Subject: Motor for our 42 mm robot joints

Hello,

We build small robot joints and grippers. We need a flat external-rotor brushless motor to drive the 42 mm planetary gearhead we already make. We expect to take 3,000 a year.

The gearhead fixes the front. Its face is 42 mm across, with a 16 mm recess for a spigot 1.5 mm high. Six M3 screws on a 22 mm circle enter the motor by up to 4.5 mm. The pinion needs a plain 5 mm shaft reaching 12.7 mm from the face. Behind the face there is 24 mm of depth. The motor must stay within 42 mm diameter, except where the leads come out: there it may reach 28 mm from the axis over a width of 20 mm. The leads themselves may bend further. Mass, with leads, is 140 g at most.

We run on 24 V and can give each motor 86 W continuously. We want 0.127 N m lasting, also when holding still on a mount at 60 °C, 0.9 N m for a tenth of a second, and 6,000 rpm unloaded. Our controller gives up to 40 A in bursts, has a settable current limit, and expects three digital Hall signals on a 5 V supply. It must not be possible to plug the motor in wrongly.

The shaft sees 25 N sideways at 5 mm from the face, 4 N along it when running, and 50 N pushed in at rest when the pinion is fitted. The joint's shell covers the motor, indoors and dry, so it needs no sealing or guard of its own.

We can pay about 80 euros apiece. The maker is a small-motor works with moulding, winding, presses, electronics assembly, lathes and mills. It buys in castings, forgings, deep drawing, sintered parts, springs, grinding, heat treatment and plating.

Regards

# The design

**What the joint asks of the motor**

Positions are in mm behind the mounting face.

1. **Shaft loads.** The bearing centres lie at 0.9 and 15, a span of 14.1. With 25 N at 5 ahead of the face, the front bearing takes 25 × 20 / 14.1 = 35 N and the rear one 25 × 5.9 / 14.1 = 10 N. Small standard ball bearings carry that easily.
2. **Heat is the harder case.** Lasting torque at standstill gets no help from moving air, so the winding's heat must leave through the mount.

**Most torque inside 42 mm**

3. **Open rotor.** A housing with a 1 mm wall and a 0.5 mm running gap would cut the bell from 40.5 to 39 across, and the core with it. Torque goes roughly with diameter squared: (32.4 / 33.9)² = 0.91. The joint's shell already guards the motor, so we leave the housing out. Windows in the bell's back let air through.
4. **Twelve teeth, fourteen poles.** Ten poles would put 1.4 times the flux of each pole into the bell's wall and ask for 2.5 mm of steel where 1.8 now does. That thickness would come off the core.
5. **Core.** It is 22 laminations of 0.35, 33.9 across and 7.7 high. The magnets' inner faces run at radius 17.23, which leaves an air gap of 0.28. Teeth are 3.6 wide. We estimate 1.77 T in them against our limit of 1.8.
6. **Magnets.** Fourteen N42SH arcs, 6.7 × 9 × 1.2, overhang the core by 0.65 at each end. Being centred, they do not pull along the shaft.
7. **Winding.** Each tooth has 19 turns of 0.45 mm wire, in layers of 10, 6 and 3. With 21 the motor would reach only 5,730 rpm cold, 270 short. About 4.5 m lies between two leads: 0.0172 × 4.5 / 0.159 = 0.49 ohm. We estimate the torque constant at 36.2 mN m/A cold and 34.4 warm.

**Getting 10 W out while standing still**

8. **Current.** 0.127 / 0.0344 = 3.7 A. We allow 4.0 A for drag and iron loss. Warm copper loses 4.0² × 0.63 = 10 W.
9. **Aluminium flange, boss and tube in one piece.** The core is bonded straight onto the tube. We estimate 3.6 K/W to the mount, so the winding reaches 60 + 36 = 96 °C. Steel conducts about a third as well. It would also turn a 13 g flange into 38 g. With pieces of about 110 g in all, that would leave only 5 g under the limit for longer leads.
10. **Thin slot insulation.** Fused epoxy powder, 0.25 thick, passes heat and leaves room for copper.
11. **Burst.** A bare stall would draw 24 / 0.49 = 49 A. The controller is set to 36 A, and back to 4.0 A after 0.1 s. That puts 36² × 0.63 × 0.1 = 82 J into about 6.4 g of copper, a rise of 33 K.

**One tube for both bearings**

12. **Layout.** A rear bearing in a back cover would bring the housing back. Instead both 695 bearings sit in the flange, the front one behind the spigot's face and the rear one in the tube, mostly inside the core. Their seats are bored in one chucking.
13. **The rear bearing locates the rotor both ways.** Its outer ring is bonded between a shoulder and a snap ring. Its inner ring is clamped between the shaft's collar and the bell's hub. The 50 N push therefore goes from the collar through the bearing to the snap ring and the tube.
14. **Preload.** The front outer ring slides. A spring pushes it forward with 7.8 N, more than the 4 N running load. It pushes the front inner ring off its collar, so that ring gets retaining compound as well as a press fit.
15. **Shaft.** Hardened 420 stainless. Its thinnest neck, 3.725 across at the bell's seat, sees 16 × 1,100 / (π × 3.725³) = 108 MPa at a 1.1 N m peak.

**Sensing without extra depth**

16. **Hall latches read the rotor magnets' front ends.** A separate sensor magnet and board behind the rotor would need about 2.5 + 1 + 0.8 mm and bring the depth to 25.3, over 24. A ring board round the boss costs no depth and no second magnet. Its top lies 2.7 from the magnets. Three latches and seven pole pairs give 42 states a turn.
17. **Six collared pins join the board to the winding.** The collars set its height. One pin stands 4° aside, so the board goes on one way only and the sensors stay timed to the teeth.
18. **Blind threads.** The M3 holes stop 0.8 short of the boss's top, so no screw can reach the winding.

**Eight leads past a spinning bell**

19. **Lead cover.** The leads rise in one row beside the bell, inside a cover 18 wide that reaches radius 25.4. A lead guide closes its inner side, 0.55 from the bell at the closest. Epoxy holds the leads.
20. **Two keyed plugs of different kinds.** The phases (AWG 20) carry 36 A in bursts and get a three-way plug good for 30 A lasting and 60 A peak. The sensor leads (AWG 26) use a small six-way plug.

**Making it at 3,000 a year and 80 euros**

- **Laminations:** 66,000 a year repay a progressive die; cutting them singly would not fit the price.
- **Bell:** one cup turned from free-cutting steel bar, then milled and zinc plated. A drawn ring with a separate hub needs a press tool, and a joint whose run-out eats into the 0.28 gap.
- **Flange:** turned and milled from 6061-T6. A die casting would still need its seats, spigot and threads machined.
- **Carrier, lead guide, insulator:** moulded in one grade, PBT-GF30 V0, with 0.6° draft on most walls.
- **Shaft:** turned, hardened, ground.
- **Sensor board:** FR4, two copper layers, components reflowed.
- **Preload spring:** coiled spring steel with closed ends.
- **Bought:** bearings, snap ring, magnets, terminal pins, winding wire, leads, powder, potting resin, plugs.

**Assembly**

1. Bond the laminations, coat the slots, fit insulator and pins, wind and varnish.
2. Solder the board, leads attached, against the pin collars.
3. Press the rear bearing on the shaft, bond it into the tube from behind, and fit the snap ring.
4. From the front, fit the spring and the front bearing.
5. Bond on the carrier, slide the wound stator onto the tube, slide in the lead guide, and pot the leads.
6. Bond the magnets in the bell and balance it. Press it on with a guided ram, the shaft's tip on an anvil, so that the balls carry no force.
7. Fit the plugs. Test back voltage, sensor timing, current and run-out.

The potted and bonded stator is not repairable. Service means changing the motor: six screws and two plugs.

**Check against the brief**

| Target | Verdict |
|---|---|
| Gearhead face, spigot, screws, shaft | Met: 42; 16 × 1.5; six M3, 4.5 deep; 5 mm shaft, 12.7 out |
| Depth 24; diameter 42; lead exit radius 28, width 20 | Depth and lead exit met: 21; 25.4; 18. Diameter missed: 42 as drawn, but the general tolerance of ±0.3 lets the flange reach 42.3. It needs 42 as its upper limit, and the carrier's ring, with 0.1 of play round the boss, must be smaller |
| 140 g | Met: 127 g allowed; the pieces with short leads add up to about 110 g. That leaves 17 g for longer leads, or 30 g up to the buyer's limit; the buyer has yet to give their length |
| 0.127 N m lasting, mount at 60 °C | To be tested; 96 °C estimated |
| 86 W | Open; at full voltage the lasting current would draw 4.0 × 24 = 96 W. 86 W allows 86 / 4.0 = 21.5 V, of which the copper takes 2.5: 19 / 0.0344 = 552 rad/s. So the controller must hold the speed under lasting torque to 5,200 rpm, which its current limit alone doesn't do; we must ask the buyer whether it can |
| 0.9 N m for 0.1 s | To be tested; 1.0 to 1.1 estimated at 36 A |
| 6,000 rpm | To be tested; 24 / 0.0362 = 663 rad/s, 6,330 rpm cold. Warm, about 6,660. As the torque constant is an estimate, a cold run must confirm it |
| 25 N across, 50 N at rest | Met: 35 N across the front bearing and 50 N along the rear one, against a static rating of at least 330 N; at about 880 N dynamic, the front one lasts (880 / 35)³ = 15,900 million turns, or 44,000 hours at 6,000 rpm; the snap ring's groove sees 50 / 7.7 mm² = 6.5 MPa |
| 4 N running | To be tested: preload is 7.8 N as drawn, about 5.8 with the magnets 0.1 mm off centre |
| Hall signals, 5 V | Met in number and supply: three latches on 5 V. Not shown: that the magnets' field switches them, also with 36 A in the coils; it must be worked out at their height |
| No wrong plugging | Met: two different keyed plugs |
| 80 euros | Not costed, which must be done before release; served by the lamination die, the one-piece turned bell and the rotor magnets doubling as sensor magnets |

Trade-offs we accept, save the third:

- The teeth have little magnetic reserve.
- The thick bell gives about 107 g cm² of rotor inertia.
- There is no temperature sensor, so the winding depends on the controller's limit. So do the magnets, which at 36 A and 100 °C are by estimate close to losing strength. This stays open: the buyer must confirm that the controller cuts back by itself after 0.1 s, and the magnets' margin must be calculated. If it is too small, they need a lower current limit or a more heat-resistant grade.
- Each 0.1 mm of axial magnet offset pulls with about 2 N against the preload.
- The bell's mouth runs only 0.7 behind the carrier's ring, less with tolerances.

design.py (build123d, millimetres) builds the pieces and their assembly, and ends with product, the parts list, where each made piece names the folder of its shop programs. Its other words: bodies: what moves as one, the first standing still; joins: how the copies of a body hold; joints: a tree, each at 0 in the pose drawn; flexible: thin and springy; springs: their two ends; cables: drawn only; order: each copy with the way it comes from, and how far; show: about six seconds of the product at work; stands: false if it is held, hung or bolted down; mounted: what a wall, door or bench holds; part_of: the larger machine; in_place: wound, tied or threaded where it sits; carries: the load of its use; yearly: how many are made in a year; spec: the ratings, loads, sizes and flows of such a product; drives: what moves each axis; tolerances: datums, sizes and fits that matter, by piece.

FILE: design.py
"""Flat external-rotor brushless motor, 42 x 21, 24 V: 12 teeth, 14 poles, Hall sensors, open five-spoke rotor.

Motor coordinates: z runs rearward along the shaft from the mounting face, +x through the middle of the lead cover.
"""
import math

from build123d import *


EDGE = 0.2  # broken edge
LEAD_IN = 0.3  # chamfer at the mouth of a fit
DRAFT = 0.6  # degrees, on the mouldings

# Flange
FLANGE_D = 42
FLANGE_T = 2.5
PILOT_D = 16  # centres the motor in a 42 mm gearhead or a plate
PILOT_H = 1.5
RELIEF_W = 1
RELIEF_DEPTH = 0.2
BOLT_CIRCLE = 22
BOLTS = 6
BOLT_D = 3  # M3
BOLT_PITCH = 0.5
BOLT_SINK_D = 3.3
BOLT_DEPTH = 4.5  # full thread
BOLT_DRILLED = 5.3  # blind, so that no screw of the host reaches the board or the winding
BOSS_D = 27  # holds the threads, centres the carrier and spreads the winding's heat
BOSS_TOP = 6.1
POCKET_W = 6.4  # between two threads, for a finger of the board
POCKET_FROM = 8.1
POCKET_FLOOR = 3
POCKET_R = 2.6
LOBE_R = 0.8
SHOULDER_D = 16  # the core stops on it
TUBE_END = 18.9
TUBE_BORE = 10.5
UNDERCUT_W = 0.5
UNDERCUT_DEPTH = 0.15
PEG_AT = 16.5
PEG_HOLE_D = 2
PEG_HOLE_DEPTH = 1.5

# Ball bearings 695-2Z, of radial clearance MC5 for their tight fit on the shaft
BEARING_BORE = 5
BEARING_D = 13
BEARING_W = 4
BEARING_EDGE = 0.2
INNER_RING_D = 7
SHIELD_D = 9.7
SHIELD_RIM_D = 10.9
SHIELD_SUNK = 0.15
SHIELD_GROOVE = 0.4
SHIELD_GAP = 0.1
BALL_D = 2
BALL_CIRCLE = 8.6
RACE_PLAY = 0.01
FRONT_BEARING_Z = -PILOT_H + 0.4
FRONT_BEARING_END = FRONT_BEARING_Z + BEARING_W
FRONT_SEAT_D = BEARING_D + 0.01  # the outer ring slides in it, cold or hot
REAR_BEARING_Z = 13  # it locates the rotor both ways
REAR_BEARING_END = REAR_BEARING_Z + BEARING_W

# Snap ring SB 13 behind the rear bearing's outer ring, and its groove
SNAP_GROOVE_D = 13.4
SNAP_GROOVE_W = 1.1
SNAP_T = 1
SNAP_W = 1.3
SNAP_GAP = 3

# Preload spring behind the front bearing's outer ring: 1.3 N/mm and 7.8 N
SPRING_D = 12.4
SPRING_WIRE = 0.8
SPRING_COILS = 2
SPRING_FREE = 10.8
SPRING_FITTED = 5
SPRING_END = FRONT_BEARING_END + SPRING_FITTED

# Core
TEETH = 12
TOOTH_PITCH = 360 / TEETH
LAMINATIONS = 22
LAMINATION_T = 0.35
CORE_D = 33.9
CORE_BORE = 15
TUBE_D = CORE_BORE - 0.05  # bond line
YOKE_AT = 10.1  # along a tooth, from the axis
SHOE_AT = 16.1
TOOTH_W = 3.6  # keeps the warm magnets' flux under 1.8 T
SLOT_MOUTH = 2  # keeps the cogging under 1 mN m
SLOT_R = 0.25
STACK_HOLE_D = 1.1  # one at the root of each tooth, for the stacking pins and the insulator's pegs
STACK_HOLE_AT = 8.9
CORE_Z = 8.35  # keeps the coils clear of the boss and the Hall latches
CORE_H = LAMINATIONS * LAMINATION_T
CORE_END = CORE_Z + CORE_H

# Slot coating, insulator, coils and terminal pins
COAT_T = 0.25
COAT_FROM = 9.6  # radius; within it, and at the air gap, the core is masked
CAP_AT = 10.4  # the insulator's flat under each coil
CAP_BORE = 16.3
CAP_H = 2
CAP_FOOT_D = 19  # stands on the bare core
CAP_FOOT_H = 0.35
CAP_PEGS = 3
CAP_PEG_D = STACK_HOLE_D - 0.1
CAP_PEG_H = 1.2
COPPER_D = 0.45
WIRE_D = 0.49  # over grade 1 enamel
LAYERS = (10, 6, 3)  # 19 turns a tooth, for 6,000 rpm cold
CROSSOVER_AT = (11.2, 13.2, 14.7)  # one phase's crossover lies on each layer
JUMPER_AT = 15.4
TAIL_AT = 12.8
PIN_D = 0.8
PIN_GRIP = 0.01  # the socket is so much under the shank; the knurl, 0.2 larger, is left undrawn
PIN_DEPTH = 1.1
PIN_COLLAR_D = 1.3
PIN_COLLAR_L = 1.35  # the board's stand-off; the coil's end is wrapped on it
PIN_TAIL = 1.3
PIN_AT = 9.65
PIN_KEY = 4  # degrees by which one star pin stands aside, so that the board goes on in one way only
FINGER_ANGLES = [(k + 0.5) * 360 / BOLTS for k in range(BOLTS)]  # halfway between the mounting threads
PIN_ANGLES = [angle + PIN_KEY * (k == 3) for k, angle in enumerate(FINGER_ANGLES)]
PINS = len(PIN_ANGLES)

# Rotor
BELL_D = 40.5
BELL_MOUTH = 6.5  # 0.7 behind the carrier's ring
MOUTH_CHAMFER = 0.8  # inside the mouth; it clears the Hall latches
BELL_RIM = 17
BODY_L = 21
BACK_T = 1.2
BACK_Z = BODY_L - BACK_T
SPOKES = 5
FLAT_AT = 17.15
SPOKE_ANGLE = -15
LUG_BORE = 38.9
MAGNET_SEAT_D = 36.9  # leaves 1.8 of back iron, at 1.6 T
BELL_BORE = 36.5  # the magnets' shoulder
HUB_D = 9.6  # turns inside the snap ring
ABUTMENT_D = 6.6  # the hub's nose and the shaft's collar bear on the inner rings alone
HUB_NOSE_H = 0.5
HUB_BORE = 4
FLOOR_R = 0.3
SPOKE_W = 6
WINDOW_TO = 15
WINDOW_R = 2.6
POLES = 14
MAGNET_W = 6.7
MAGNET_L = 9
MAGNET_END = CORE_END + (MAGNET_L - CORE_H) / 2  # centred on the core, so that they don't pull against the preload spring
MAGNET_T = 1.2
MAGNET_BOND = 0.02
MAGNET_EDGE = 0.1
SHAFT_D = 5
OUTPUT_D = SHAFT_D - 0.01
JOURNAL_D = BEARING_BORE + 0.004  # 5 k5
JOURNAL_END = REAR_BEARING_END - 0.2  # short of the hub, which clamps the inner ring
SHAFT_OUT = 12.7
SHAFT_TIP = 0.5
CENTRE_D = 1.8
CENTRE_SINK_D = 2  # 60 degrees, for the tailstock
CENTRE_DEPTH = 3
SHAFT_SEAT_D = HUB_BORE + 0.025  # press fit

# Carrier with its lead cover, and the lead guide that shuts the cover off from the bell
RING_TOP = 5.8
RING_BORE = 40
CARRIER_FLOOR = 0.9
CARRIER_BORE = BOSS_D + 0.2
LEDGE_W = 1  # dams the potting under the board's tab
LEDGE_GAP = 0.4  # the board hangs on its pins, clear of the carrier
PEG_D = PEG_HOLE_D - 0.1
PEG_H = 0.9  # leaves room in its hole for the gate's scar
PEG_TAPER = 3
MOULD_R = 0.3  # inside corners
COVER_W = 18
COVER_R = 25.4
COVER_INNER_R = 20.8
COVER_TOP = 13.3
COVER_WALL = 1.05
CHAMBER_W = 15  # at its open end
GUIDE_WALL = 0.9
GUIDE_POST = 0.9  # at each side
GUIDE_PLAY = 0.1
TONGUE_T = 1  # runs in a groove of the cover's side wall
TONGUE_DEPTH = 0.7
POTTING_H = 7.5  # above the board; it grips the leads and braces the cover

# Sensor board
BOARD_T = 0.8
BOARD_Z = CORE_Z - CAP_H - PIN_COLLAR_L - BOARD_T
BOARD_D = RING_BORE - 0.6
BOARD_PLAY = 0.3  # round the boss and in its pockets
TAB_W = 14.4
TAB_R = 24.1
TAB_CORNER = 0.5
HALL_AT = 17.3  # under the magnets' end faces
HALL_ANGLES = {"A": 210, "B": 330, "C": 90}  # in line with slots between two phases; each switches with its phase's line voltage
PIN_HOLE_D = 1
PAD_AT = 22.7

# Leads: PVC stranded wire, AWG 20 for the phases and AWG 26 for the sensors
PHASE_LEAD_D = 1.8
SENSOR_LEAD_D = 1.1
LEAD_HOLE_D = {PHASE_LEAD_D: 1.1, SENSOR_LEAD_D: 0.7}
POTTED_AT = 23.2  # radius at which the leads leave the potting
BEND_X = 29.5
BUNDLE_X = 36.5
BUNDLE_RUN = (9, -1.4, 2)  # so far the leads stay together before they part for the two plugs
# net: colour, diameter, y on the board, y at the outlet, (y, z) past the bend, (y, z) in the bundle, its plug's (column, row)
LEADS = {
    "GND": ("black", SENSOR_LEAD_D, -5.85, -5, (-2.7, 19.9), (-2.2, 22.1), (2, 1)),
    "+5V": ("#a83c50", SENSOR_LEAD_D, -4.4, -3.8, (-1.2, 20.6), (-0.2, 22.5), (1, 1)),
    "HALL_B": ("#5b8fd8", SENSOR_LEAD_D, -2.95, -2.6, (-0.9, 19.3), (-1.1, 21.1), (0, 1)),
    "HALL_A": ("#2f8a74", SENSOR_LEAD_D, -1.5, -1.4, (0.5, 19.4), (0.9, 20.9), (0, 0)),
    "HALL_C": ("grey", SENSOR_LEAD_D, -0.05, -0.2, (1.5, 20.7), (0.9, 23.5), (2, 0)),
    "PHASE_C": ("#d2c04a", PHASE_LEAD_D, 1.65, 1.4, (3, 22.6), (2.6, 25.5), (2, 0)),
    "PHASE_B": ("#d2783c", PHASE_LEAD_D, 3.6, 3.3, (4.5, 21.1), (3.2, 22.9), (0, 0)),
    "PHASE_A": ("#4a3c34", PHASE_LEAD_D, 5.55, 5.2, (6.4, 21.9), (4.4, 24.5), (1, 0)),
}

# Plug of the sensor leads: Micro-Fit 3.0 receptacle, 2 x 3
PLUG_PITCH = 3
PLUG_COLUMNS = 3
PLUG_W = 9.85
PLUG_H = 8.3
PLUG_BODY_L = 7
PLUG_L = 14
PLUG_TOWER = 2.5
PLUG_ENTRY = 2.2
PLUG_ENTRY_DEPTH = 3
PLUG_LATCH = ((5, 0), (6.5, 0), (6.5, 1), (11.5, 1), (11.5, 0.1), (13, 1), (13, 1.9), (1, 2.5), (1, 1.6), (5, 1.2))  # from the side
PLUG_PLACE = (90, 35, 0)  # leads cut short

# Plug of the phase leads: MR60, three 3.5 pins in a keyed shroud
PHASES = 3
PHASE_PITCH = 6
PHASE_PIN_D = 3.5
PHASE_PIN_L = 7
PHASE_PLUG_H = 8.4
PHASE_PLUG_W = (PHASES - 1) * PHASE_PITCH + PHASE_PLUG_H
PHASE_PLUG_L = 24
PHASE_PLUG_WALL = 0.8
PHASE_PLUG_KEY = 2
PHASE_PLUG_MOUTH = 8
PHASE_ENTRY_D = 3
PHASE_PLUG_PLACE = (72, 18, 0)  # leads cut short

EXIT_ANGLE = 14
MOTOR = Pos(0, 0, FLANGE_D / 2) * Rot(0, EXIT_ANGLE, 0) * Rot(-90, 0, 0)
STATOR = MOTOR * Rot(0, 0, TOOTH_PITCH / 2)
ROTOR = MOTOR * Rot(0, 0, SPOKE_ANGLE)
PLUG = Pos(*PLUG_PLACE)
PHASE_PLUG = Pos(*PHASE_PLUG_PLACE)


def polar(radius, degrees):
    return radius * math.cos(math.radians(degrees)), radius * math.sin(math.radians(degrees))


def on_circle(radius, y):
    """The point at y on a circle about the axis, on the cover's side."""
    return math.sqrt(radius**2 - y**2), y


def lean(height):
    """How far a drafted wall leans over that height."""
    return height * math.tan(math.radians(DRAFT))


def boss_outline(play):
    """The boss's six lobes, one round each thread, grown by play."""
    with BuildSketch(mode=Mode.PRIVATE) as outline:
        Circle(BOSS_D / 2 + play)
        with PolarLocations(POCKET_FROM + play, BOLTS, start_angle=FINGER_ANGLES[0]):
            RectangleRounded(BOSS_D / 2, POCKET_W - 2 * play, POCKET_R - play, align=(Align.MIN, Align.CENTER), mode=Mode.SUBTRACT)
        fillet([v for v in outline.vertices() if math.hypot(v.X, v.Y) > BOSS_D / 2 + play - 1e-6], LOBE_R + play)
    return outline.sketch


def make_flange():
    front_seat, rear_seat, groove, tube = FRONT_SEAT_D / 2, BEARING_D / 2, SNAP_GROOVE_D / 2, TUBE_D / 2
    groove_end = REAR_BEARING_END + SNAP_GROOVE_W
    with BuildPart() as flange:
        with BuildSketch(Plane.XZ):
            with BuildLine():
                Polyline(
                    (front_seat + LEAD_IN, -PILOT_H), (PILOT_D / 2 - EDGE, -PILOT_H), (PILOT_D / 2, -PILOT_H + EDGE),
                    (PILOT_D / 2, RELIEF_DEPTH), (PILOT_D / 2 + RELIEF_W, RELIEF_DEPTH), (PILOT_D / 2 + RELIEF_W, 0),
                    (FLANGE_D / 2 - EDGE, 0), (FLANGE_D / 2, EDGE), (FLANGE_D / 2, FLANGE_T - EDGE), (FLANGE_D / 2 - EDGE, FLANGE_T),
                    (BOSS_D / 2, FLANGE_T), (BOSS_D / 2, BOSS_TOP - LEAD_IN), (BOSS_D / 2 - LEAD_IN, BOSS_TOP),
                    (SHOULDER_D / 2, BOSS_TOP), (SHOULDER_D / 2, CORE_Z),
                    (tube - UNDERCUT_DEPTH, CORE_Z), (tube - UNDERCUT_DEPTH, CORE_Z + UNDERCUT_W), (tube, CORE_Z + UNDERCUT_W),
                    (tube, TUBE_END - LEAD_IN), (tube - LEAD_IN, TUBE_END), (rear_seat + LEAD_IN, TUBE_END), (rear_seat, TUBE_END - LEAD_IN),
                    (rear_seat, groove_end), (groove, groove_end), (groove, REAR_BEARING_END), (rear_seat, REAR_BEARING_END),
                    (rear_seat, REAR_BEARING_Z), (TUBE_BORE / 2, REAR_BEARING_Z),
                    (TUBE_BORE / 2, SPRING_END), (front_seat, SPRING_END), (front_seat, -PILOT_H + LEAD_IN),
                    close=True)
            make_face()
        revolve(axis=Axis.Z)
        with Locations(Plane(origin=(0, 0, 0), x_dir=(1, 0, 0), z_dir=(0, 0, -1))):
            with PolarLocations(BOLT_CIRCLE / 2, BOLTS):
                CounterSinkHole(BOLT_D / 2, BOLT_SINK_D / 2, depth=BOLT_DEPTH, counter_sink_angle=90)
        with BuildSketch():
            with PolarLocations(BOLT_CIRCLE / 2, BOLTS):
                Circle((BOLT_D - BOLT_PITCH) / 2)
        extrude(amount=BOLT_DRILLED, mode=Mode.SUBTRACT)
        with BuildSketch(Plane.XY.offset(POCKET_FLOOR)):
            Circle(FLANGE_D / 2)
            add(boss_outline(0), mode=Mode.SUBTRACT)
        extrude(amount=BOSS_TOP - POCKET_FLOOR, mode=Mode.SUBTRACT)
        with BuildSketch(Plane.XY.offset(FLANGE_T)):
            with Locations((PEG_AT, 0)):
                Circle(PEG_HOLE_D / 2)
        extrude(amount=-PEG_HOLE_DEPTH, mode=Mode.SUBTRACT)
    return flange.part


def ring_piece(z0, z1, inner, outer, width, draft=DRAFT):
    """A piece of ring on +x between two parallel sides. It has these sizes at z0 and shrinks by the draft toward z1."""
    less = abs(z1 - z0) * math.tan(math.radians(draft))
    with BuildPart(mode=Mode.PRIVATE) as piece:
        with BuildSketch(Plane.XZ):
            with BuildLine():
                Polyline((inner, z0), (outer, z0), (outer - less, z1), (inner + less, z1), close=True)
            make_face()
        revolve(axis=Axis.Z)
        with BuildSketch(Plane.YZ):
            with BuildLine():
                Polyline((-width / 2, z0), (width / 2, z0), (width / 2 - less, z1), (less - width / 2, z1), close=True)
            make_face()
        extrude(amount=outer + 1, mode=Mode.INTERSECT)
    return piece.part


def chamber(bottom, inner):
    """The room in the lead cover, from its open end down to `bottom` and in to the radius `inner`."""
    outer = COVER_R - COVER_WALL + lean(COVER_TOP - FLANGE_T - CARRIER_FLOOR)
    return ring_piece(COVER_TOP, bottom, inner, outer, CHAMBER_W)


def tongue(bottom, play):
    """The band that forms the lead guide's two tongues; with play, their grooves."""
    inner = COVER_INNER_R + GUIDE_WALL
    return ring_piece(COVER_TOP, bottom, inner - play, inner + TONGUE_T + play, CHAMBER_W + 2 * (TONGUE_DEPTH - GUIDE_PLAY + play))


def guide_channel():
    """The room for the leads between the lead guide's two posts."""
    return ring_piece(BOARD_Z + BOARD_T, COVER_TOP, COVER_INNER_R + GUIDE_WALL, COVER_R, CHAMBER_W - 2 * (GUIDE_PLAY + GUIDE_POST), draft=0)


def make_carrier():
    floor, ledge, bore, wall = FLANGE_T + CARRIER_FLOOR, BOARD_Z - LEDGE_GAP, CARRIER_BORE / 2, RING_BORE / 2
    with BuildPart() as carrier:
        # ring, ledge and floor
        with BuildSketch(Plane.XZ) as section:
            with BuildLine():
                Polyline(
                    (bore, FLANGE_T), (FLANGE_D / 2, FLANGE_T), (FLANGE_D / 2 - lean(RING_TOP - FLANGE_T), RING_TOP),
                    (wall + lean(RING_TOP - ledge), RING_TOP), (wall, ledge),
                    (wall - LEDGE_W, ledge), (wall - LEDGE_W - lean(ledge - floor), floor), (bore + lean(CARRIER_FLOOR), floor),
                    close=True)
            make_face()
            fillet([v for v in section.vertices() if abs(v.Y - floor) < 1e-6], MOULD_R)
        revolve(axis=Axis.Z)
        # lead cover; its chamber opens into the ring for the board's tab, and two grooves take the lead guide
        add(ring_piece(FLANGE_T, COVER_TOP, COVER_INNER_R - lean(COVER_TOP - FLANGE_T), COVER_R, COVER_W))
        add(chamber(ledge, wall - 2 * LEDGE_W), mode=Mode.SUBTRACT)
        add(chamber(floor, COVER_INNER_R), mode=Mode.SUBTRACT)
        add(tongue(floor, GUIDE_PLAY), mode=Mode.SUBTRACT)
        # clocking peg
        with BuildSketch(Plane.XY.offset(FLANGE_T)):
            with Locations((PEG_AT, 0)):
                Circle(PEG_D / 2)
        extrude(amount=-PEG_H, taper=PEG_TAPER)
    return carrier.part


def make_lead_guide():
    """Shields the leads from the bell and dams the potting. It slides down the cover's grooves until it stands on the board's tab."""
    foot = BOARD_Z + BOARD_T
    with BuildPart() as guide:
        add(ring_piece(COVER_TOP, foot, COVER_INNER_R, COVER_INNER_R + GUIDE_WALL + TONGUE_T / 2, CHAMBER_W - 2 * GUIDE_PLAY))
        add(tongue(foot, 0))
        add(guide_channel(), mode=Mode.SUBTRACT)
        chamfer(guide.edges().group_by(Axis.Z)[0], EDGE)
    return guide.part


def potted_run(pad_y, outlet_y):
    """Where a lead stands on the board, and where it leaves the potting."""
    foot = BOARD_Z + BOARD_T
    return Vector(*on_circle(PAD_AT, pad_y), foot), Vector(*on_circle(POTTED_AT, outlet_y), foot + POTTING_H)


def make_potting():
    """The resin between the lead guide and the cover's walls; what creeps into the grooves and round the board's tab is left undrawn"""
    foot = BOARD_Z + BOARD_T
    with BuildPart() as potting:
        add(guide_channel())
        add(ring_piece(foot, COVER_TOP, COVER_INNER_R + GUIDE_WALL + TONGUE_T, COVER_R, COVER_W, draft=0))
        add(chamber(foot, COVER_INNER_R), mode=Mode.INTERSECT)
        split(bisect_by=Plane.XY.offset(foot + POTTING_H), keep=Keep.BOTTOM)
        for _, d, pad_y, outlet_y, *_ in LEADS.values():
            start, end = potted_run(pad_y, outlet_y)
            with BuildSketch(Plane(origin=start, z_dir=end - start)):
                Circle(d / 2)
            extrude(amount=COVER_TOP, both=True, mode=Mode.SUBTRACT)
    return potting.part


def pin_places():
    return [polar(PIN_AT, angle) for angle in PIN_ANGLES]


def board_outline():
    """A ring round the boss, with a finger in each of its pockets and a tab in the lead cover."""
    with BuildSketch() as outline:
        Circle(TAB_R)
        Rectangle(TAB_R + 1, TAB_W, align=(Align.MIN, Align.CENTER), mode=Mode.INTERSECT)
        Circle(BOARD_D / 2)
        fillet([v for v in outline.vertices() if v.X > 0], TAB_CORNER)
        add(boss_outline(BOARD_PLAY), mode=Mode.SUBTRACT)
    return outline.sketch


def make_sensor_board():
    with BuildPart() as board:
        extrude(board_outline(), amount=BOARD_T)
        with BuildSketch():
            with Locations(*pin_places()):
                Circle(PIN_HOLE_D / 2)
            for _, d, y, *_ in LEADS.values():
                with Locations(on_circle(PAD_AT, y)):
                    Circle(LEAD_HOLE_D[d] / 2)
        extrude(amount=BOARD_T, mode=Mode.SUBTRACT)
    return board.part


def slot_corners(inset, mouth, to):
    """The slot between the tooth on +x and the next one, with its walls moved in by inset and its mouth running out to `to`."""
    half = TOOTH_PITCH / 2
    side = TOOTH_W / 2 + inset
    along = [Vector(u, side).rotate(Axis.Z, -half) for u in (YOKE_AT + inset, SHOE_AT - inset)]
    lip = along[1].X - (along[1].Y + mouth / 2) * math.tan(math.radians(half))
    flank = [(p.X, p.Y) for p in along] + [(lip, -mouth / 2), (to, -mouth / 2)]
    corners = flank + [(x, -y) for x, y in reversed(flank)]
    return [tuple(Vector(x, y).rotate(Axis.Z, half))[:2] for x, y in corners]


def core_outline():
    with BuildSketch(mode=Mode.PRIVATE) as slot:
        Polygon(*slot_corners(0, SLOT_MOUTH, CORE_D / 2 + 1), align=None)
        fillet(slot.vertices().sort_by_distance((0, 0, 0))[:6], SLOT_R)
    with BuildSketch(mode=Mode.PRIVATE) as outline:
        Circle(CORE_D / 2)
        Circle(CORE_BORE / 2, mode=Mode.SUBTRACT)
        with PolarLocations(0, TEETH):
            add(slot.sketch, mode=Mode.SUBTRACT)
        with PolarLocations(STACK_HOLE_AT, TEETH):
            Circle(STACK_HOLE_D / 2, mode=Mode.SUBTRACT)
    return outline.sketch


def make_lamination():
    with BuildPart() as lamination:
        extrude(core_outline(), amount=LAMINATION_T)
    return lamination.part


def make_slot_coating():
    """Epoxy powder, fused on to the slots and both ends of the stacked core; it thins over the edges. z = 0 is the core's front face."""
    with BuildPart() as room:
        for z, inset in ((-COAT_T, 0), (0, COAT_T), (CORE_H, COAT_T), (CORE_H + COAT_T, 0)):
            with BuildSketch(Plane.XY.offset(z)):
                Polygon(*slot_corners(inset, SLOT_MOUTH - 2 * inset, CORE_D / 2 + 1), align=None)
        loft(ruled=True)
    with BuildPart() as coating:
        with BuildSketch(Plane.XY.offset(-COAT_T)):
            Circle(CORE_D / 2)
            Circle(COAT_FROM, mode=Mode.SUBTRACT)
        extrude(amount=CORE_H + 2 * COAT_T)
        with PolarLocations(0, TEETH):
            add(room.part, mode=Mode.SUBTRACT)
        extrude(core_outline(), amount=CORE_H, mode=Mode.SUBTRACT)
    return coating.part


def make_insulator():
    """The ring that carries the terminal pins. Its foot stands on the core's front face at z = 0, and its pegs clock it to the teeth."""
    with BuildPart() as insulator:
        with BuildSketch(Plane.XY.offset(-CAP_FOOT_H)):
            RegularPolygon(CAP_AT, TEETH, major_radius=False)
        extrude(amount=CAP_FOOT_H - CAP_H, taper=DRAFT)
        with BuildSketch():
            Circle(CAP_FOOT_D / 2)
        extrude(amount=-CAP_FOOT_H)
        with BuildSketch():
            Circle(CAP_BORE / 2)
        extrude(amount=-CAP_H, taper=-DRAFT, mode=Mode.SUBTRACT)
        with BuildSketch():
            with PolarLocations(STACK_HOLE_AT, CAP_PEGS, start_angle=TOOTH_PITCH / 2):
                Circle(CAP_PEG_D / 2)
        extrude(amount=CAP_PEG_H, taper=PEG_TAPER)
        with BuildSketch(Plane.XY.offset(-CAP_H)):
            with Locations(*pin_places()):
                Circle((PIN_D - PIN_GRIP) / 2)
        extrude(amount=PIN_DEPTH + EDGE, mode=Mode.SUBTRACT)
    return insulator.part


def layer_top(layer):
    """How far that layer of turns stands off the coating."""
    return WIRE_D * (1 + layer * math.cos(math.radians(30)))


def make_coil():
    """Three layers of turns round the tooth on +x; z = 0 is the middle of the core."""
    side, cheek, valley = TOOTH_W / 2 + COAT_T, SHOE_AT - COAT_T, WIRE_D / 4
    starts = [cheek - WIRE_D * (turns + layer % 2 / 2) for layer, turns in enumerate(LAYERS)] + [cheek + WIRE_D / 2]
    valleys = [(starts[layer] + k * WIRE_D, side + layer_top(layer) - valley)
               for layer in range(len(LAYERS)) for k in range(round((starts[layer + 1] - starts[layer]) / WIRE_D + 0.5))]
    with BuildPart() as coil:
        with BuildSketch() as section:
            with BuildLine():
                for a, b in zip(valleys, valleys[1:]):
                    SagittaArc(a, b, valley)
                Polyline(valleys[-1], (cheek, side), (starts[0], side), valleys[0])
            make_face()
        # a quarter of the turn: along the slot, round the corner, across the end
        corner = Vector(0, TOOTH_W / 2, CORE_H / 2)
        extrude(section.sketch, amount=corner.Z, dir=(0, 0, 1))
        revolve(coil.faces().filter_by(Axis.Z).sort_by(Axis.Z)[-1], Axis(corner, (1, 0, 0)), 90)
        extrude(coil.faces().filter_by(Axis.Y).sort_by(Axis.Z)[-1], amount=corner.Y)
        mirror(about=Plane.XZ)
        mirror(about=Plane.XY)
    return coil.part


def make_terminal_pin():
    """z = 0 is the face of the collar that the board lies against."""
    with BuildPart() as pin:
        with BuildSketch(Plane.XY.offset(-PIN_TAIL)):
            Circle(PIN_D / 2)
        extrude(amount=PIN_TAIL + PIN_COLLAR_L + PIN_DEPTH)
        chamfer(pin.edges().filter_by(GeomType.CIRCLE), PIN_D / 8)
        Cylinder(PIN_COLLAR_D / 2, PIN_COLLAR_L, align=(Align.CENTER, Align.CENTER, Align.MIN))
    return pin.part


def window_centres():
    """Centres of the three corners of a window, drawn on +x before it is turned to face a flat."""
    half = math.radians(180 / SPOKES)
    apex, base = (SPOKE_W / 2 + WINDOW_R) / math.sin(half), WINDOW_TO - WINDOW_R
    return [(apex, 0), (base, -(base - apex) * math.tan(half)), (base, (base - apex) * math.tan(half))]


def make_bell():
    outside, seat, hub, nose = BELL_D / 2, MAGNET_SEAT_D / 2, HUB_BORE / 2, REAR_BEARING_END
    with BuildSketch() as window:
        Polygon(*window_centres(), align=None)
        offset(amount=WINDOW_R)
    with BuildPart() as bell:
        with BuildSketch(Plane.XZ) as section:
            with BuildLine():
                Polyline(
                    (seat + MOUTH_CHAMFER, BELL_MOUTH), (outside - EDGE, BELL_MOUTH), (outside, BELL_MOUTH + EDGE), (outside, BODY_L - EDGE), (outside - EDGE, BODY_L),
                    (hub, BODY_L), (hub, nose + LEAD_IN), (hub + LEAD_IN, nose),
                    (ABUTMENT_D / 2, nose), (ABUTMENT_D / 2, nose + HUB_NOSE_H), (HUB_D / 2, nose + HUB_NOSE_H), (HUB_D / 2, BACK_Z),
                    (LUG_BORE / 2, BACK_Z), (LUG_BORE / 2, BELL_RIM), (BELL_BORE / 2, BELL_RIM),
                    (BELL_BORE / 2, MAGNET_END), (seat, MAGNET_END), (seat, BELL_MOUTH + MOUTH_CHAMFER),
                    close=True)
            make_face()
            fillet(section.vertices().sort_by_distance((HUB_D / 2, BACK_Z, 0))[0], FLOOR_R)
        revolve(axis=Axis.Z)
        # five flats across the closed end open five slots and leave five lugs
        with BuildSketch(Plane.XY.offset(BELL_RIM)):
            Circle(outside + 1)
            RegularPolygon(FLAT_AT, SPOKES, major_radius=False, mode=Mode.SUBTRACT)
        extrude(amount=BODY_L - BELL_RIM, mode=Mode.SUBTRACT)
        with BuildSketch(Plane.XY.offset(BACK_Z)):
            with PolarLocations(0, SPOKES, start_angle=180 / SPOKES):
                add(window.sketch)
        extrude(amount=BACK_T, mode=Mode.SUBTRACT)
    return bell.part


def make_magnet():
    """An arc segment on +x."""
    back = MAGNET_SEAT_D / 2 - MAGNET_BOND
    with BuildPart() as magnet:
        add(ring_piece(0, MAGNET_L, back - MAGNET_T, back, MAGNET_W, draft=0))
        chamfer(magnet.edges(), MAGNET_EDGE)
    return magnet.part


def make_shaft():
    """Output end, front journal, the collar between the two inner rings, rear journal, and the bell's seat."""
    output, journal, collar, seat = OUTPUT_D / 2, JOURNAL_D / 2, ABUTMENT_D / 2, SHAFT_SEAT_D / 2
    neck, front_neck, rear_neck = journal - UNDERCUT_DEPTH, FRONT_BEARING_END - UNDERCUT_W, REAR_BEARING_Z + UNDERCUT_W
    point = CENTRE_D / 2 / math.tan(math.radians(118 / 2))
    sink = (CENTRE_SINK_D - CENTRE_D) / 2 / math.tan(math.radians(60 / 2))
    with BuildPart() as shaft:
        with BuildSketch(Plane.XZ):
            with BuildLine():
                Polyline(
                    (0, -SHAFT_OUT + CENTRE_DEPTH + point), (CENTRE_D / 2, -SHAFT_OUT + CENTRE_DEPTH),
                    (CENTRE_D / 2, -SHAFT_OUT + sink), (CENTRE_SINK_D / 2, -SHAFT_OUT),
                    (output - SHAFT_TIP, -SHAFT_OUT), (output, -SHAFT_OUT + SHAFT_TIP), (output, FRONT_BEARING_Z), (journal, FRONT_BEARING_Z + EDGE),
                    (journal, front_neck), (neck, front_neck), (neck, FRONT_BEARING_END), (collar, FRONT_BEARING_END),
                    (collar, REAR_BEARING_Z), (neck, REAR_BEARING_Z), (neck, rear_neck), (journal, rear_neck),
                    (journal, JOURNAL_END - LEAD_IN), (journal - LEAD_IN, JOURNAL_END),
                    (seat - UNDERCUT_DEPTH, JOURNAL_END), (seat - UNDERCUT_DEPTH, JOURNAL_END + UNDERCUT_W), (seat, JOURNAL_END + UNDERCUT_W),
                    (seat, BODY_L - LEAD_IN), (seat - LEAD_IN, BODY_L), (0, BODY_L),
                    close=True)
            make_face()
        revolve(axis=Axis.Z)
    return shaft.part


def make_inner_ring():
    with BuildPart() as ring:
        with BuildSketch(Plane.XZ) as section:
            with Locations((BEARING_BORE / 2, 0)):
                Rectangle((INNER_RING_D - BEARING_BORE) / 2, BEARING_W, align=(Align.MIN, Align.MIN))
            chamfer(section.vertices().group_by(Axis.X)[0], BEARING_EDGE)
            with Locations((BALL_CIRCLE / 2, BEARING_W / 2)):
                Circle(BALL_D / 2 + RACE_PLAY, mode=Mode.SUBTRACT)
        revolve(axis=Axis.Z)
    return ring.part


def make_outer_ring():
    """The outer ring with its two shields; the balls, which run in the inner ring's groove, are drawn as one ring"""
    lip = INNER_RING_D / 2 + SHIELD_GAP
    face = [(lip, SHIELD_SUNK), (SHIELD_D / 2, SHIELD_SUNK), (SHIELD_D / 2 + EDGE, SHIELD_GROOVE), (SHIELD_RIM_D / 2, SHIELD_GROOVE),
            (SHIELD_RIM_D / 2, 0), (BEARING_D / 2 - BEARING_EDGE, 0), (BEARING_D / 2, BEARING_EDGE)]
    with BuildPart() as ring:
        with BuildSketch(Plane.XZ):
            with BuildLine():
                Polyline(*face, *[(r, BEARING_W - z) for r, z in reversed(face)], close=True)
            make_face()
            with Locations((BALL_CIRCLE / 2, BEARING_W / 2)):
                Circle(BALL_D / 2)
        revolve(axis=Axis.Z)
    return ring.part


def make_snap_ring():
    with BuildPart() as ring:
        with BuildSketch():
            Circle(SNAP_GROOVE_D / 2)
            Circle(SNAP_GROOVE_D / 2 - SNAP_W, mode=Mode.SUBTRACT)
            Rectangle(SNAP_GROOVE_D, SNAP_GAP, align=(Align.MIN, Align.CENTER), mode=Mode.SUBTRACT)
        extrude(amount=SNAP_T)
    return ring.part


def make_preload_spring():
    with BuildPart() as spring:
        with BuildSketch():
            Circle(SPRING_D / 2)
            Circle(SPRING_D / 2 - SPRING_WIRE, mode=Mode.SUBTRACT)
        extrude(amount=SPRING_FITTED)
    return spring.part


def plug_way(column, row):
    """y and z of one of the plug's ways."""
    return (column - (PLUG_COLUMNS - 1) / 2) * PLUG_PITCH, PLUG_H / 2 + (row - 0.5) * PLUG_PITCH


def make_plug():
    """The leads enter at x = 0; the keyed towers point along +x, and the latch lies on top."""
    ways = [plug_way(column, row) for column in range(PLUG_COLUMNS) for row in range(2)]
    with BuildSketch() as tower:
        Rectangle(PLUG_TOWER, PLUG_TOWER)
        chamfer(tower.vertices().group_by(Axis.Y)[0], PLUG_TOWER / 5)
        Rectangle(PLUG_TOWER / 2, PLUG_TOWER / 2, mode=Mode.SUBTRACT)
    with BuildPart() as plug:
        Box(PLUG_BODY_L, PLUG_W, PLUG_H, align=(Align.MIN, Align.CENTER, Align.MIN))
        with BuildSketch(Plane.YZ.offset(PLUG_BODY_L)):
            with Locations(*ways):
                add(tower.sketch)
        extrude(amount=PLUG_L - PLUG_BODY_L)
        with BuildSketch(Plane.YZ):
            with Locations(*ways):
                Rectangle(PLUG_ENTRY, PLUG_ENTRY)
        extrude(amount=PLUG_ENTRY_DEPTH, mode=Mode.SUBTRACT)
        with BuildSketch(Plane.XZ):
            with Locations((0, PLUG_H)):
                Polygon(*PLUG_LATCH, align=None)
        extrude(amount=PLUG_PITCH / 2, both=True)
    return plug.part


def phase_way(column):
    """y and z of one of the phase plug's ways."""
    return (column - (PHASES - 1) / 2) * PHASE_PITCH, PHASE_PLUG_H / 2


def make_phase_plug():
    """The leads enter at x = 0. The shroud opens along +x; it is round on one side and cornered on the other, which keys it."""
    ways = [phase_way(column) for column in range(PHASES)]
    with BuildSketch() as shroud:
        SlotOverall(PHASE_PLUG_W, PHASE_PLUG_H, align=(Align.CENTER, Align.MIN))
        Rectangle(PHASE_PLUG_W / 2, PHASE_PLUG_H, align=(Align.MIN, Align.MIN))
        chamfer(shroud.vertices().group_by(Axis.X)[-1], PHASE_PLUG_KEY)
    with BuildPart() as plug:
        with BuildSketch(Plane.YZ):
            add(shroud.sketch)
        extrude(amount=PHASE_PLUG_L)
        with BuildSketch(Plane.YZ.offset(PHASE_PLUG_L)):
            add(shroud.sketch)
            offset(amount=-PHASE_PLUG_WALL)
        extrude(amount=-PHASE_PLUG_MOUTH, mode=Mode.SUBTRACT)
        with BuildSketch(Plane.YZ.offset(PHASE_PLUG_L - PHASE_PLUG_MOUTH)):
            with Locations(*ways):
                Circle(PHASE_PIN_D / 2)
        extrude(amount=PHASE_PIN_L)
        with BuildSketch(Plane.YZ):
            with Locations(*ways):
                Circle(PHASE_ENTRY_D / 2)
        extrude(amount=PLUG_ENTRY_DEPTH, mode=Mode.SUBTRACT)
    return plug.part

if __name__ == "__main__":
    lamination, coil, pin, magnet = make_lamination(), make_coil(), make_terminal_pin(), make_magnet()
    inner_ring, outer_ring = make_inner_ring(), make_outer_ring()
    poles = [ROTOR * Rot(0, 0, k * 360 / POLES) * Pos(0, 0, MAGNET_END - MAGNET_L) for k in range(POLES)]
    assembly = Compound(children=[
        MOTOR * make_flange(),  # Flange-1
        MOTOR * make_carrier(),  # Carrier-1
        MOTOR * make_lead_guide(),  # Lead guide-1
        MOTOR * make_potting(),  # Potting-1
        MOTOR * Pos(0, 0, BOARD_Z) * make_sensor_board(),  # Sensor board-1
        *[STATOR * Pos(0, 0, CORE_Z + k * LAMINATION_T) * lamination for k in range(LAMINATIONS)],  # Stator lamination
        STATOR * Pos(0, 0, CORE_Z) * make_slot_coating(),  # Slot coating-1
        MOTOR * Pos(0, 0, CORE_Z) * make_insulator(),  # Insulator-1
        *[STATOR * Rot(0, 0, k * TOOTH_PITCH) * Pos(0, 0, CORE_Z + CORE_H / 2) * coil for k in range(TEETH)],  # Stator coil
        *[MOTOR * Pos(x, y, BOARD_Z + BOARD_T) * pin for x, y in pin_places()],  # Terminal pin
        MOTOR * Pos(0, 0, FRONT_BEARING_Z) * outer_ring,  # Bearing outer ring-1
        MOTOR * Pos(0, 0, REAR_BEARING_Z) * outer_ring,  # Bearing outer ring-2
        MOTOR * Pos(0, 0, FRONT_BEARING_Z) * inner_ring,  # Bearing inner ring-1
        MOTOR * Pos(0, 0, REAR_BEARING_Z) * inner_ring,  # Bearing inner ring-2
        MOTOR * Pos(0, 0, REAR_BEARING_END) * make_snap_ring(),  # Snap ring-1
        MOTOR * Pos(0, 0, FRONT_BEARING_END) * make_preload_spring(),  # Preload spring-1
        ROTOR * make_shaft(),  # Shaft-1
        ROTOR * make_bell(),  # Rotor bell-1
        *[place * magnet for place in poles[0::2]],  # North magnet
        *[place * magnet for place in poles[1::2]],  # South magnet
        PLUG * make_plug(),  # Plug-1
        PHASE_PLUG * make_phase_plug(),  # Phase plug-1
    ])


def at(x, y, z, frame=MOTOR):
    return [round(v, 3) for v in (frame * Pos(x, y, z)).position]


def way(x, y, z):
    return [round(v, 4) for v in ((MOTOR * Pos(x, y, z)).position - MOTOR.position).normalized()]


def copies(name, count):
    return [f"{name}-{k + 1}" for k in range(count)]


def lead(colour, d, pad_y, outlet_y, bend, bundle, plug):
    """From its hole in the board, up through the potting, and outward to its plug."""
    start, end = potted_run(pad_y, outlet_y)
    run = Vector(BUNDLE_X, *bundle) - Vector(BEND_X, *bend)
    contact = at(PLUG_ENTRY_DEPTH, *phase_way(plug[0]), PHASE_PLUG) if d == PHASE_LEAD_D else at(PLUG_ENTRY_DEPTH, *plug_way(*plug), PLUG)
    return {"d": d, "finish": f"{colour} plastic", "through": [
        ["stator", at(*start), way(*(end - start))],
        ["stator", at(*end), way(*(end - start))],
        ["stator", at(BEND_X, *bend), way(run.X, run.Y, 2 * run.Z)],
        ["stator", at(BUNDLE_X, *bundle), way(run.X, run.Y / 2, run.Z)],
        ["stator", at(*(Vector(BUNDLE_X, *bundle) + Vector(BUNDLE_RUN))), way(*BUNDLE_RUN)],
        ["stator", contact, [1, 0, 0]]]}


def pin_tail(k):
    """A coil's end, wrapped and soldered on the collar of pin k."""
    tooth = FINGER_ANGLES[k] - TOOTH_PITCH / 2
    return {"d": WIRE_D, "finish": "copper", "through": [
        ["stator", at(*polar(PIN_AT + PIN_COLLAR_D / 2, PIN_ANGLES[k]), BOARD_Z + BOARD_T + PIN_COLLAR_L / 2), way(*polar(1, PIN_ANGLES[k]), 0)],
        ["stator", at(*polar(TAIL_AT, tooth), CORE_Z - COAT_T - layer_top(1)), way(*polar(1, tooth - 75), 0.3)]]}


def coil_link(first, span, layer, radius):
    """The wire that runs on from the coil on tooth `first` to the one `span` teeth further, lying on that layer of the rear end turns."""
    z, steps = CORE_END + COAT_T + layer_top(layer), max(span, 2)
    angles = [(first + 0.5 + span * k / steps) * TOOTH_PITCH for k in range(steps + 1)]
    return {"d": WIRE_D, "finish": "copper", "through": [
        ["stator", at(*polar(radius, a), z + WIRE_D / 2 * (0 < k < steps)), way(*polar(1, a + 90), 0.2 * ((k == 0) - (k == steps)))]
        for k, a in enumerate(angles)]}


laminations, coils, pins = copies("Stator lamination", LAMINATIONS), copies("Stator coil", TEETH), copies("Terminal pin", PINS)
magnets = copies("North magnet", POLES // 2) + copies("South magnet", POLES // 2)
rearward, forward = way(0, 0, 1), way(0, 0, -1)
magnet_name = f"neodymium arc magnet N42SH {MAGNET_W} x {MAGNET_L} x {MAGNET_T}, nickel plated"

product = {
    "name": "Flat external-rotor brushless motor 42 x 21, 24 V, with Hall sensors",
    "yearly": 3000,
    "part_of": "robot joint",
    "stands": False,
    "mounted": ["Flange-1"],
    "pieces": {
        "Flange": {"folder": "flange", "material": "aluminium 6061-T6", "finish": "aluminium",
                   "threads": [{"male": False, "d": BOLT_D, "pitch": BOLT_PITCH, "from": [*polar(BOLT_CIRCLE / 2, k * 360 / BOLTS), 0],
                                "to": [*polar(BOLT_CIRCLE / 2, k * 360 / BOLTS), BOLT_DEPTH]} for k in range(BOLTS)]},
        "Carrier": {"folder": "carrier", "material": "PBT-GF30 V0", "finish": "#3a4048 plastic"},
        "Lead guide": {"folder": "lead_guide", "material": "PBT-GF30 V0", "finish": "#3a4048 plastic"},
        "Potting": {"bought": "two-part epoxy potting resin, thixotropic, 130 C", "material": "resin", "finish": "black plastic", "grams": 0.3},
        "Sensor board": {"folder": "sensor_board", "material": "FR4", "finish": "black plastic"},
        "Stator lamination": {"folder": "lamination", "material": "electrical steel M270-35A", "finish": "steel"},
        "Slot coating": {"bought": "epoxy resin powder for insulating stator cores, fused on, class F", "material": "resin", "finish": "#24503c plastic", "grams": 1},
        "Insulator": {"folder": "insulator", "material": "PBT-GF30 V0", "finish": "black plastic"},
        "Stator coil": {"bought": f"enamelled copper winding wire {COPPER_D}, class H, {sum(LAYERS)} turns", "material": "copper", "finish": "copper", "grams": 0.79},
        "Terminal pin": {"bought": f"knurled terminal pin {PIN_D} with collar {PIN_COLLAR_D} x {PIN_COLLAR_L}, tinned brass",
                         "material": "brass", "finish": "tin", "grams": 0.027},
        "Bearing outer ring": {"bought": "BEARING 695"},  # 695-2Z MC5
        "Bearing inner ring": {"bought": "BEARING 695"},
        "Snap ring": {"bought": f"flat wire snap ring SB 13, a circlip for a bore, groove {SNAP_GROOVE_D} x {SNAP_GROOVE_W}",
                      "material": "spring steel", "finish": "blackened spring steel", "grams": 0.36, "flexible": True},
        "Preload spring": {"folder": "preload_spring", "material": "spring steel", "finish": "bright steel"},
        "Shaft": {"folder": "shaft", "material": "stainless steel 420", "finish": "bright steel"},
        "Rotor bell": {"folder": "bell", "material": "free-cutting steel 11SMnPb30", "finish": "zinc steel"},
        "North magnet": {"bought": f"{magnet_name}, north pole inward", "material": "neodymium", "finish": "nickel", "grams": 0.55},
        "South magnet": {"bought": f"{magnet_name}, south pole inward", "material": "neodymium", "finish": "nickel", "grams": 0.55},
        "Plug": {"bought": "Micro-Fit 3.0 receptacle plug 43025-0600, 5 crimp contacts for AWG 26", "material": "PA6", "finish": "black plastic", "grams": 1.1},
        "Phase plug": {"bought": "MR60 motor plug, male, 3 solder contacts, 30 A lasting, 60 A peak", "material": "PA6", "finish": "#e0b020 plastic", "grams": 5},
    },
    "bodies": {"stator": ["Flange-1"], "rotor": ["Shaft-1", "Rotor bell-1", "Bearing inner ring-1", "Bearing inner ring-2", *magnets]},
    "joins": [
        ["Carrier-1", "Flange-1", "glue"],
        ["Lead guide-1", "Carrier-1", "glue"],  # the potting fills the grooves
        *[["Potting-1", name, "glue"] for name in ("Carrier-1", "Lead guide-1", "Sensor board-1")],
        *[[a, b, "glue"] for a, b in zip(laminations, laminations[1:])],  # bonding varnish
        *[[name, "Flange-1", "glue"] for name in laminations],  # retaining compound
        *[["Slot coating-1", name, "glue"] for name in laminations],  # fused on
        ["Insulator-1", laminations[0], "glue"],
        *[[name, "Slot coating-1", "tie"] for name in coils],  # coils and crossovers are then trickled with class H varnish and baked
        *[[name, "Insulator-1", "press"] for name in pins],
        *[[name, "Sensor board-1", "solder"] for name in pins],
        ["Bearing outer ring-2", "Flange-1", "glue"],  # retaining compound takes up its play; the front one slides under the preload spring
        ["Snap ring-1", "Flange-1", "snap"],
        ["Bearing inner ring-1", "Shaft-1", "press"],  # with retaining compound in the ring's bore, against the preload spring's push
        ["Bearing inner ring-2", "Shaft-1", "press"],
        ["Shaft-1", "Rotor bell-1", "press"],  # with retaining compound in the hub's bore
        *[[name, "Rotor bell-1", "glue"] for name in magnets],
    ],
    "joints": [{"name": "rotor", "type": "hinge", "on": "stator", "moves": "rotor", "at": at(0, 0, 0), "axis": rearward}],
    "springs": [{"copy": "Preload spring-1", "from": ["stator", at(0, 0, FRONT_BEARING_END)], "to": ["stator", at(0, 0, SPRING_END)]}],
    # 36.2 mN m/A cold and 34.4 warm, 0.49 ohm; unloaded at 24 V, 6,330 rpm cold and 6,660 warm. The peak takes 36 A.
    # The rated torque takes 4.0 A warm, and holds at standstill too: 10 W through 3.6 K/W bring the winding to 96 C on a mount of 60 C.
    "drives": [{"joint": "rotor", "by": ["Stator coil-1", "Rotor bell-1"], "rated": 0.127, "peak": 1.1, "speed": 6000 * 6, "brake": False}],
    "carries": [{"on": ["Shaft-1"], "newtons": 25}],
    # Motor rail: 24 V, 4.0 A lasting, from the outside controller's bridge, by the brown, orange and yellow leads (phases A, B, C)
    #   to the board and terminal pins 2, 1 and 6; pins 3, 4 and 5 meet in the board's star point.
    #   The controller limits the current to 36 A, and cuts it back to 4.0 A once 130 A2 s more than that have passed (36 A for 0.1 s),
    #   which warms the winding by 33 K, the tracks' necks by 48 K and the leads by 2.4 K. The phase plug bears 60 A; a bare stall draws 49 A.
    #   Under lasting torque the controller must also hold the speed to 5,200 rpm, which keeps to 86 W; at full voltage 4.0 A would draw 96 W.
    # Sensor rail: 5 V, 17 mA at most, from the controller, by the red and black leads and the Micro-Fit plug.
    # Hall latches A, B and C: open drain, pulled up by 10 k, by the green, blue and grey leads to the controller's Hall inputs.
    # The controller stops the motor by cutting its bridge; the motor has no brake or stop button of its own.
    # Winding A a b B C c a A B b c C, from coil 3 back through 2, 1 and 12; small letters are wound the other way.
    #   Each phase runs from its pin through two neighbouring coils, across to the two opposite ones, and to a star pin.
    "cables": [
        *[lead(*row) for row in LEADS.values()],
        *[pin_tail(k) for k in range(PINS)],
        *[coil_link(tooth, 1, len(LAYERS) - 1, JUMPER_AT) for tooth in range(1, TEETH, 2)],
        *[coil_link(2 * layer + 1, TEETH // 2, layer, radius) for layer, radius in enumerate(CROSSOVER_AT)],
    ],
    "order": [
        {"group": "wound stator", "steps": [
            {"put": laminations[:1]},
            *[{"put": [name], "from": rearward, "travel": 5} for name in laminations[1:]],
            {"put": ["Slot coating-1"], "in_place": "poured"},  # in a fluid bed, on a masking mandrel
            {"put": ["Insulator-1"], "from": forward, "travel": 10},
            {"put": pins, "from": forward, "travel": 6},
            {"put": coils[0::2], "in_place": "wound"},
            {"put": coils[1::2], "in_place": "wound"},
            {"put": ["Sensor board-1"], "from": forward, "travel": 8}]},  # up to the pins' collars, with its leads already soldered in
        {"group": "spindle", "steps": [
            {"put": ["Shaft-1"]},
            {"put": ["Bearing outer ring-2", "Bearing inner ring-2"], "from": rearward, "travel": 12}]},
        {"group": "rotor", "steps": [
            {"put": ["Rotor bell-1"]},
            {"put": magnets, "from": forward, "travel": 15}]},  # spaced by a comb; the putty that then balances the rotor is left undrawn
        {"put": ["Flange-1"]},
        {"put": ["@spindle"], "from": rearward, "travel": 35},
        {"put": ["Snap ring-1"], "from": rearward, "travel": 8},
        {"put": ["Preload spring-1"], "from": forward, "travel": 25},
        {"put": ["Bearing outer ring-1", "Bearing inner ring-1"], "from": forward, "travel": 20},  # pressed up to the collar, the shaft's rear end on an anvil
        {"put": ["Carrier-1"], "from": rearward, "travel": 22},
        {"put": ["@wound stator"], "from": rearward, "travel": 22},
        {"put": ["Lead guide-1"], "from": rearward, "travel": 15},
        {"put": ["Potting-1"], "in_place": "poured"},  # into the cover's open end
        {"put": ["@rotor"], "from": rearward, "travel": 20},  # pressed up to the rear inner ring on a guided ram, the shaft's tip on an anvil
        {"put": ["Plug-1", "Phase plug-1"], "from": [1, 0, 0], "travel": 10},
    ],
    "show": [{"move": {"rotor": 180}, "seconds": 1.5}, {"move": {"rotor": -180}, "seconds": 1.5}, {"move": {"rotor": 1440}, "seconds": 3, "steady": True}],
    "tolerances": {
        "Flange": {"general": "ISO 2768-mK", "datums": [[BOSS_D / 2 + 1, 0, 0], [PILOT_D / 2, 0, -PILOT_H / 2]], "features": [
            {"at": [PILOT_D / 2, 0, -PILOT_H / 2], "size": [-0.02, 0]},
            {"at": [FRONT_SEAT_D / 2, 0, FRONT_BEARING_Z + BEARING_W / 2], "size": [-0.004, 0.007], "position": 0.03, "ra": 0.8},  # 13 G6
            {"at": [BEARING_D / 2, 0, REAR_BEARING_Z + BEARING_W / 2], "size": "H7", "position": 0.03, "ra": 0.8},
            {"at": [SNAP_GROOVE_D / 2, 0, REAR_BEARING_END + SNAP_GROOVE_W / 2], "size": "H11"},
            {"at": [TUBE_D / 2, 0, CORE_Z + CORE_H / 2], "size": "h8", "position": 0.05},
            *[{"at": [0, radius, z], "place": 0.05} for radius, z in (
                (PEG_AT, FLANGE_T), ((TUBE_D + SHOULDER_D) / 4, CORE_Z), ((TUBE_BORE + BEARING_D) / 4, REAR_BEARING_Z))]]},
        "Rotor bell": {"general": "ISO 2768-mK", "datums": [[ABUTMENT_D / 2 - EDGE, 0, REAR_BEARING_END], [HUB_BORE / 2, 0, BACK_Z]], "features": [
            {"at": [HUB_BORE / 2, 0, BACK_Z], "size": "H6", "ra": 0.8},
            {"at": [MAGNET_SEAT_D / 2, 0, MAGNET_END - MAGNET_L / 2], "size": "H8", "position": 0.05},
            {"at": [(MAGNET_SEAT_D + BELL_BORE) / 4, 0, MAGNET_END], "place": 0.05},
            {"at": [(MAGNET_SEAT_D + BELL_D) / 4, 0, BELL_MOUTH], "place": 0.05}]},
        "Shaft": {"general": "ISO 2768-mK", "datums": [[JOURNAL_D / 2, 0, REAR_BEARING_Z + BEARING_W / 2], [ABUTMENT_D / 2 - EDGE, 0, REAR_BEARING_Z]], "features": [
            {"at": [OUTPUT_D / 2, 0, -SHAFT_OUT / 2], "size": "h5", "position": 0.01, "ra": 0.4},
            *[{"at": [JOURNAL_D / 2, 0, z + BEARING_W / 2], "size": [-0.003, 0.002], "ra": 0.4} for z in (FRONT_BEARING_Z, REAR_BEARING_Z)],  # 5 k5
            {"at": [SHAFT_SEAT_D / 2, 0, BACK_Z], "size": "js5", "position": 0.01, "ra": 0.4}]},
    },
    "spec": {"grams": 127, "volts": 24, "watts": 86, "rpm": 6000, "mates": [["Flange-1", "PCD 22"]],
             "loads": [{"on": "Shaft-1", "newtons": 25, "way": [0, 0, -1], "at": at(0, 0, -5)},
                       {"on": "Shaft-1", "newtons": 50, "way": rearward, "at": at(0, 0, -SHAFT_OUT)},
                       {"joint": "rotor", "newton_metres": 0.127}]},
}
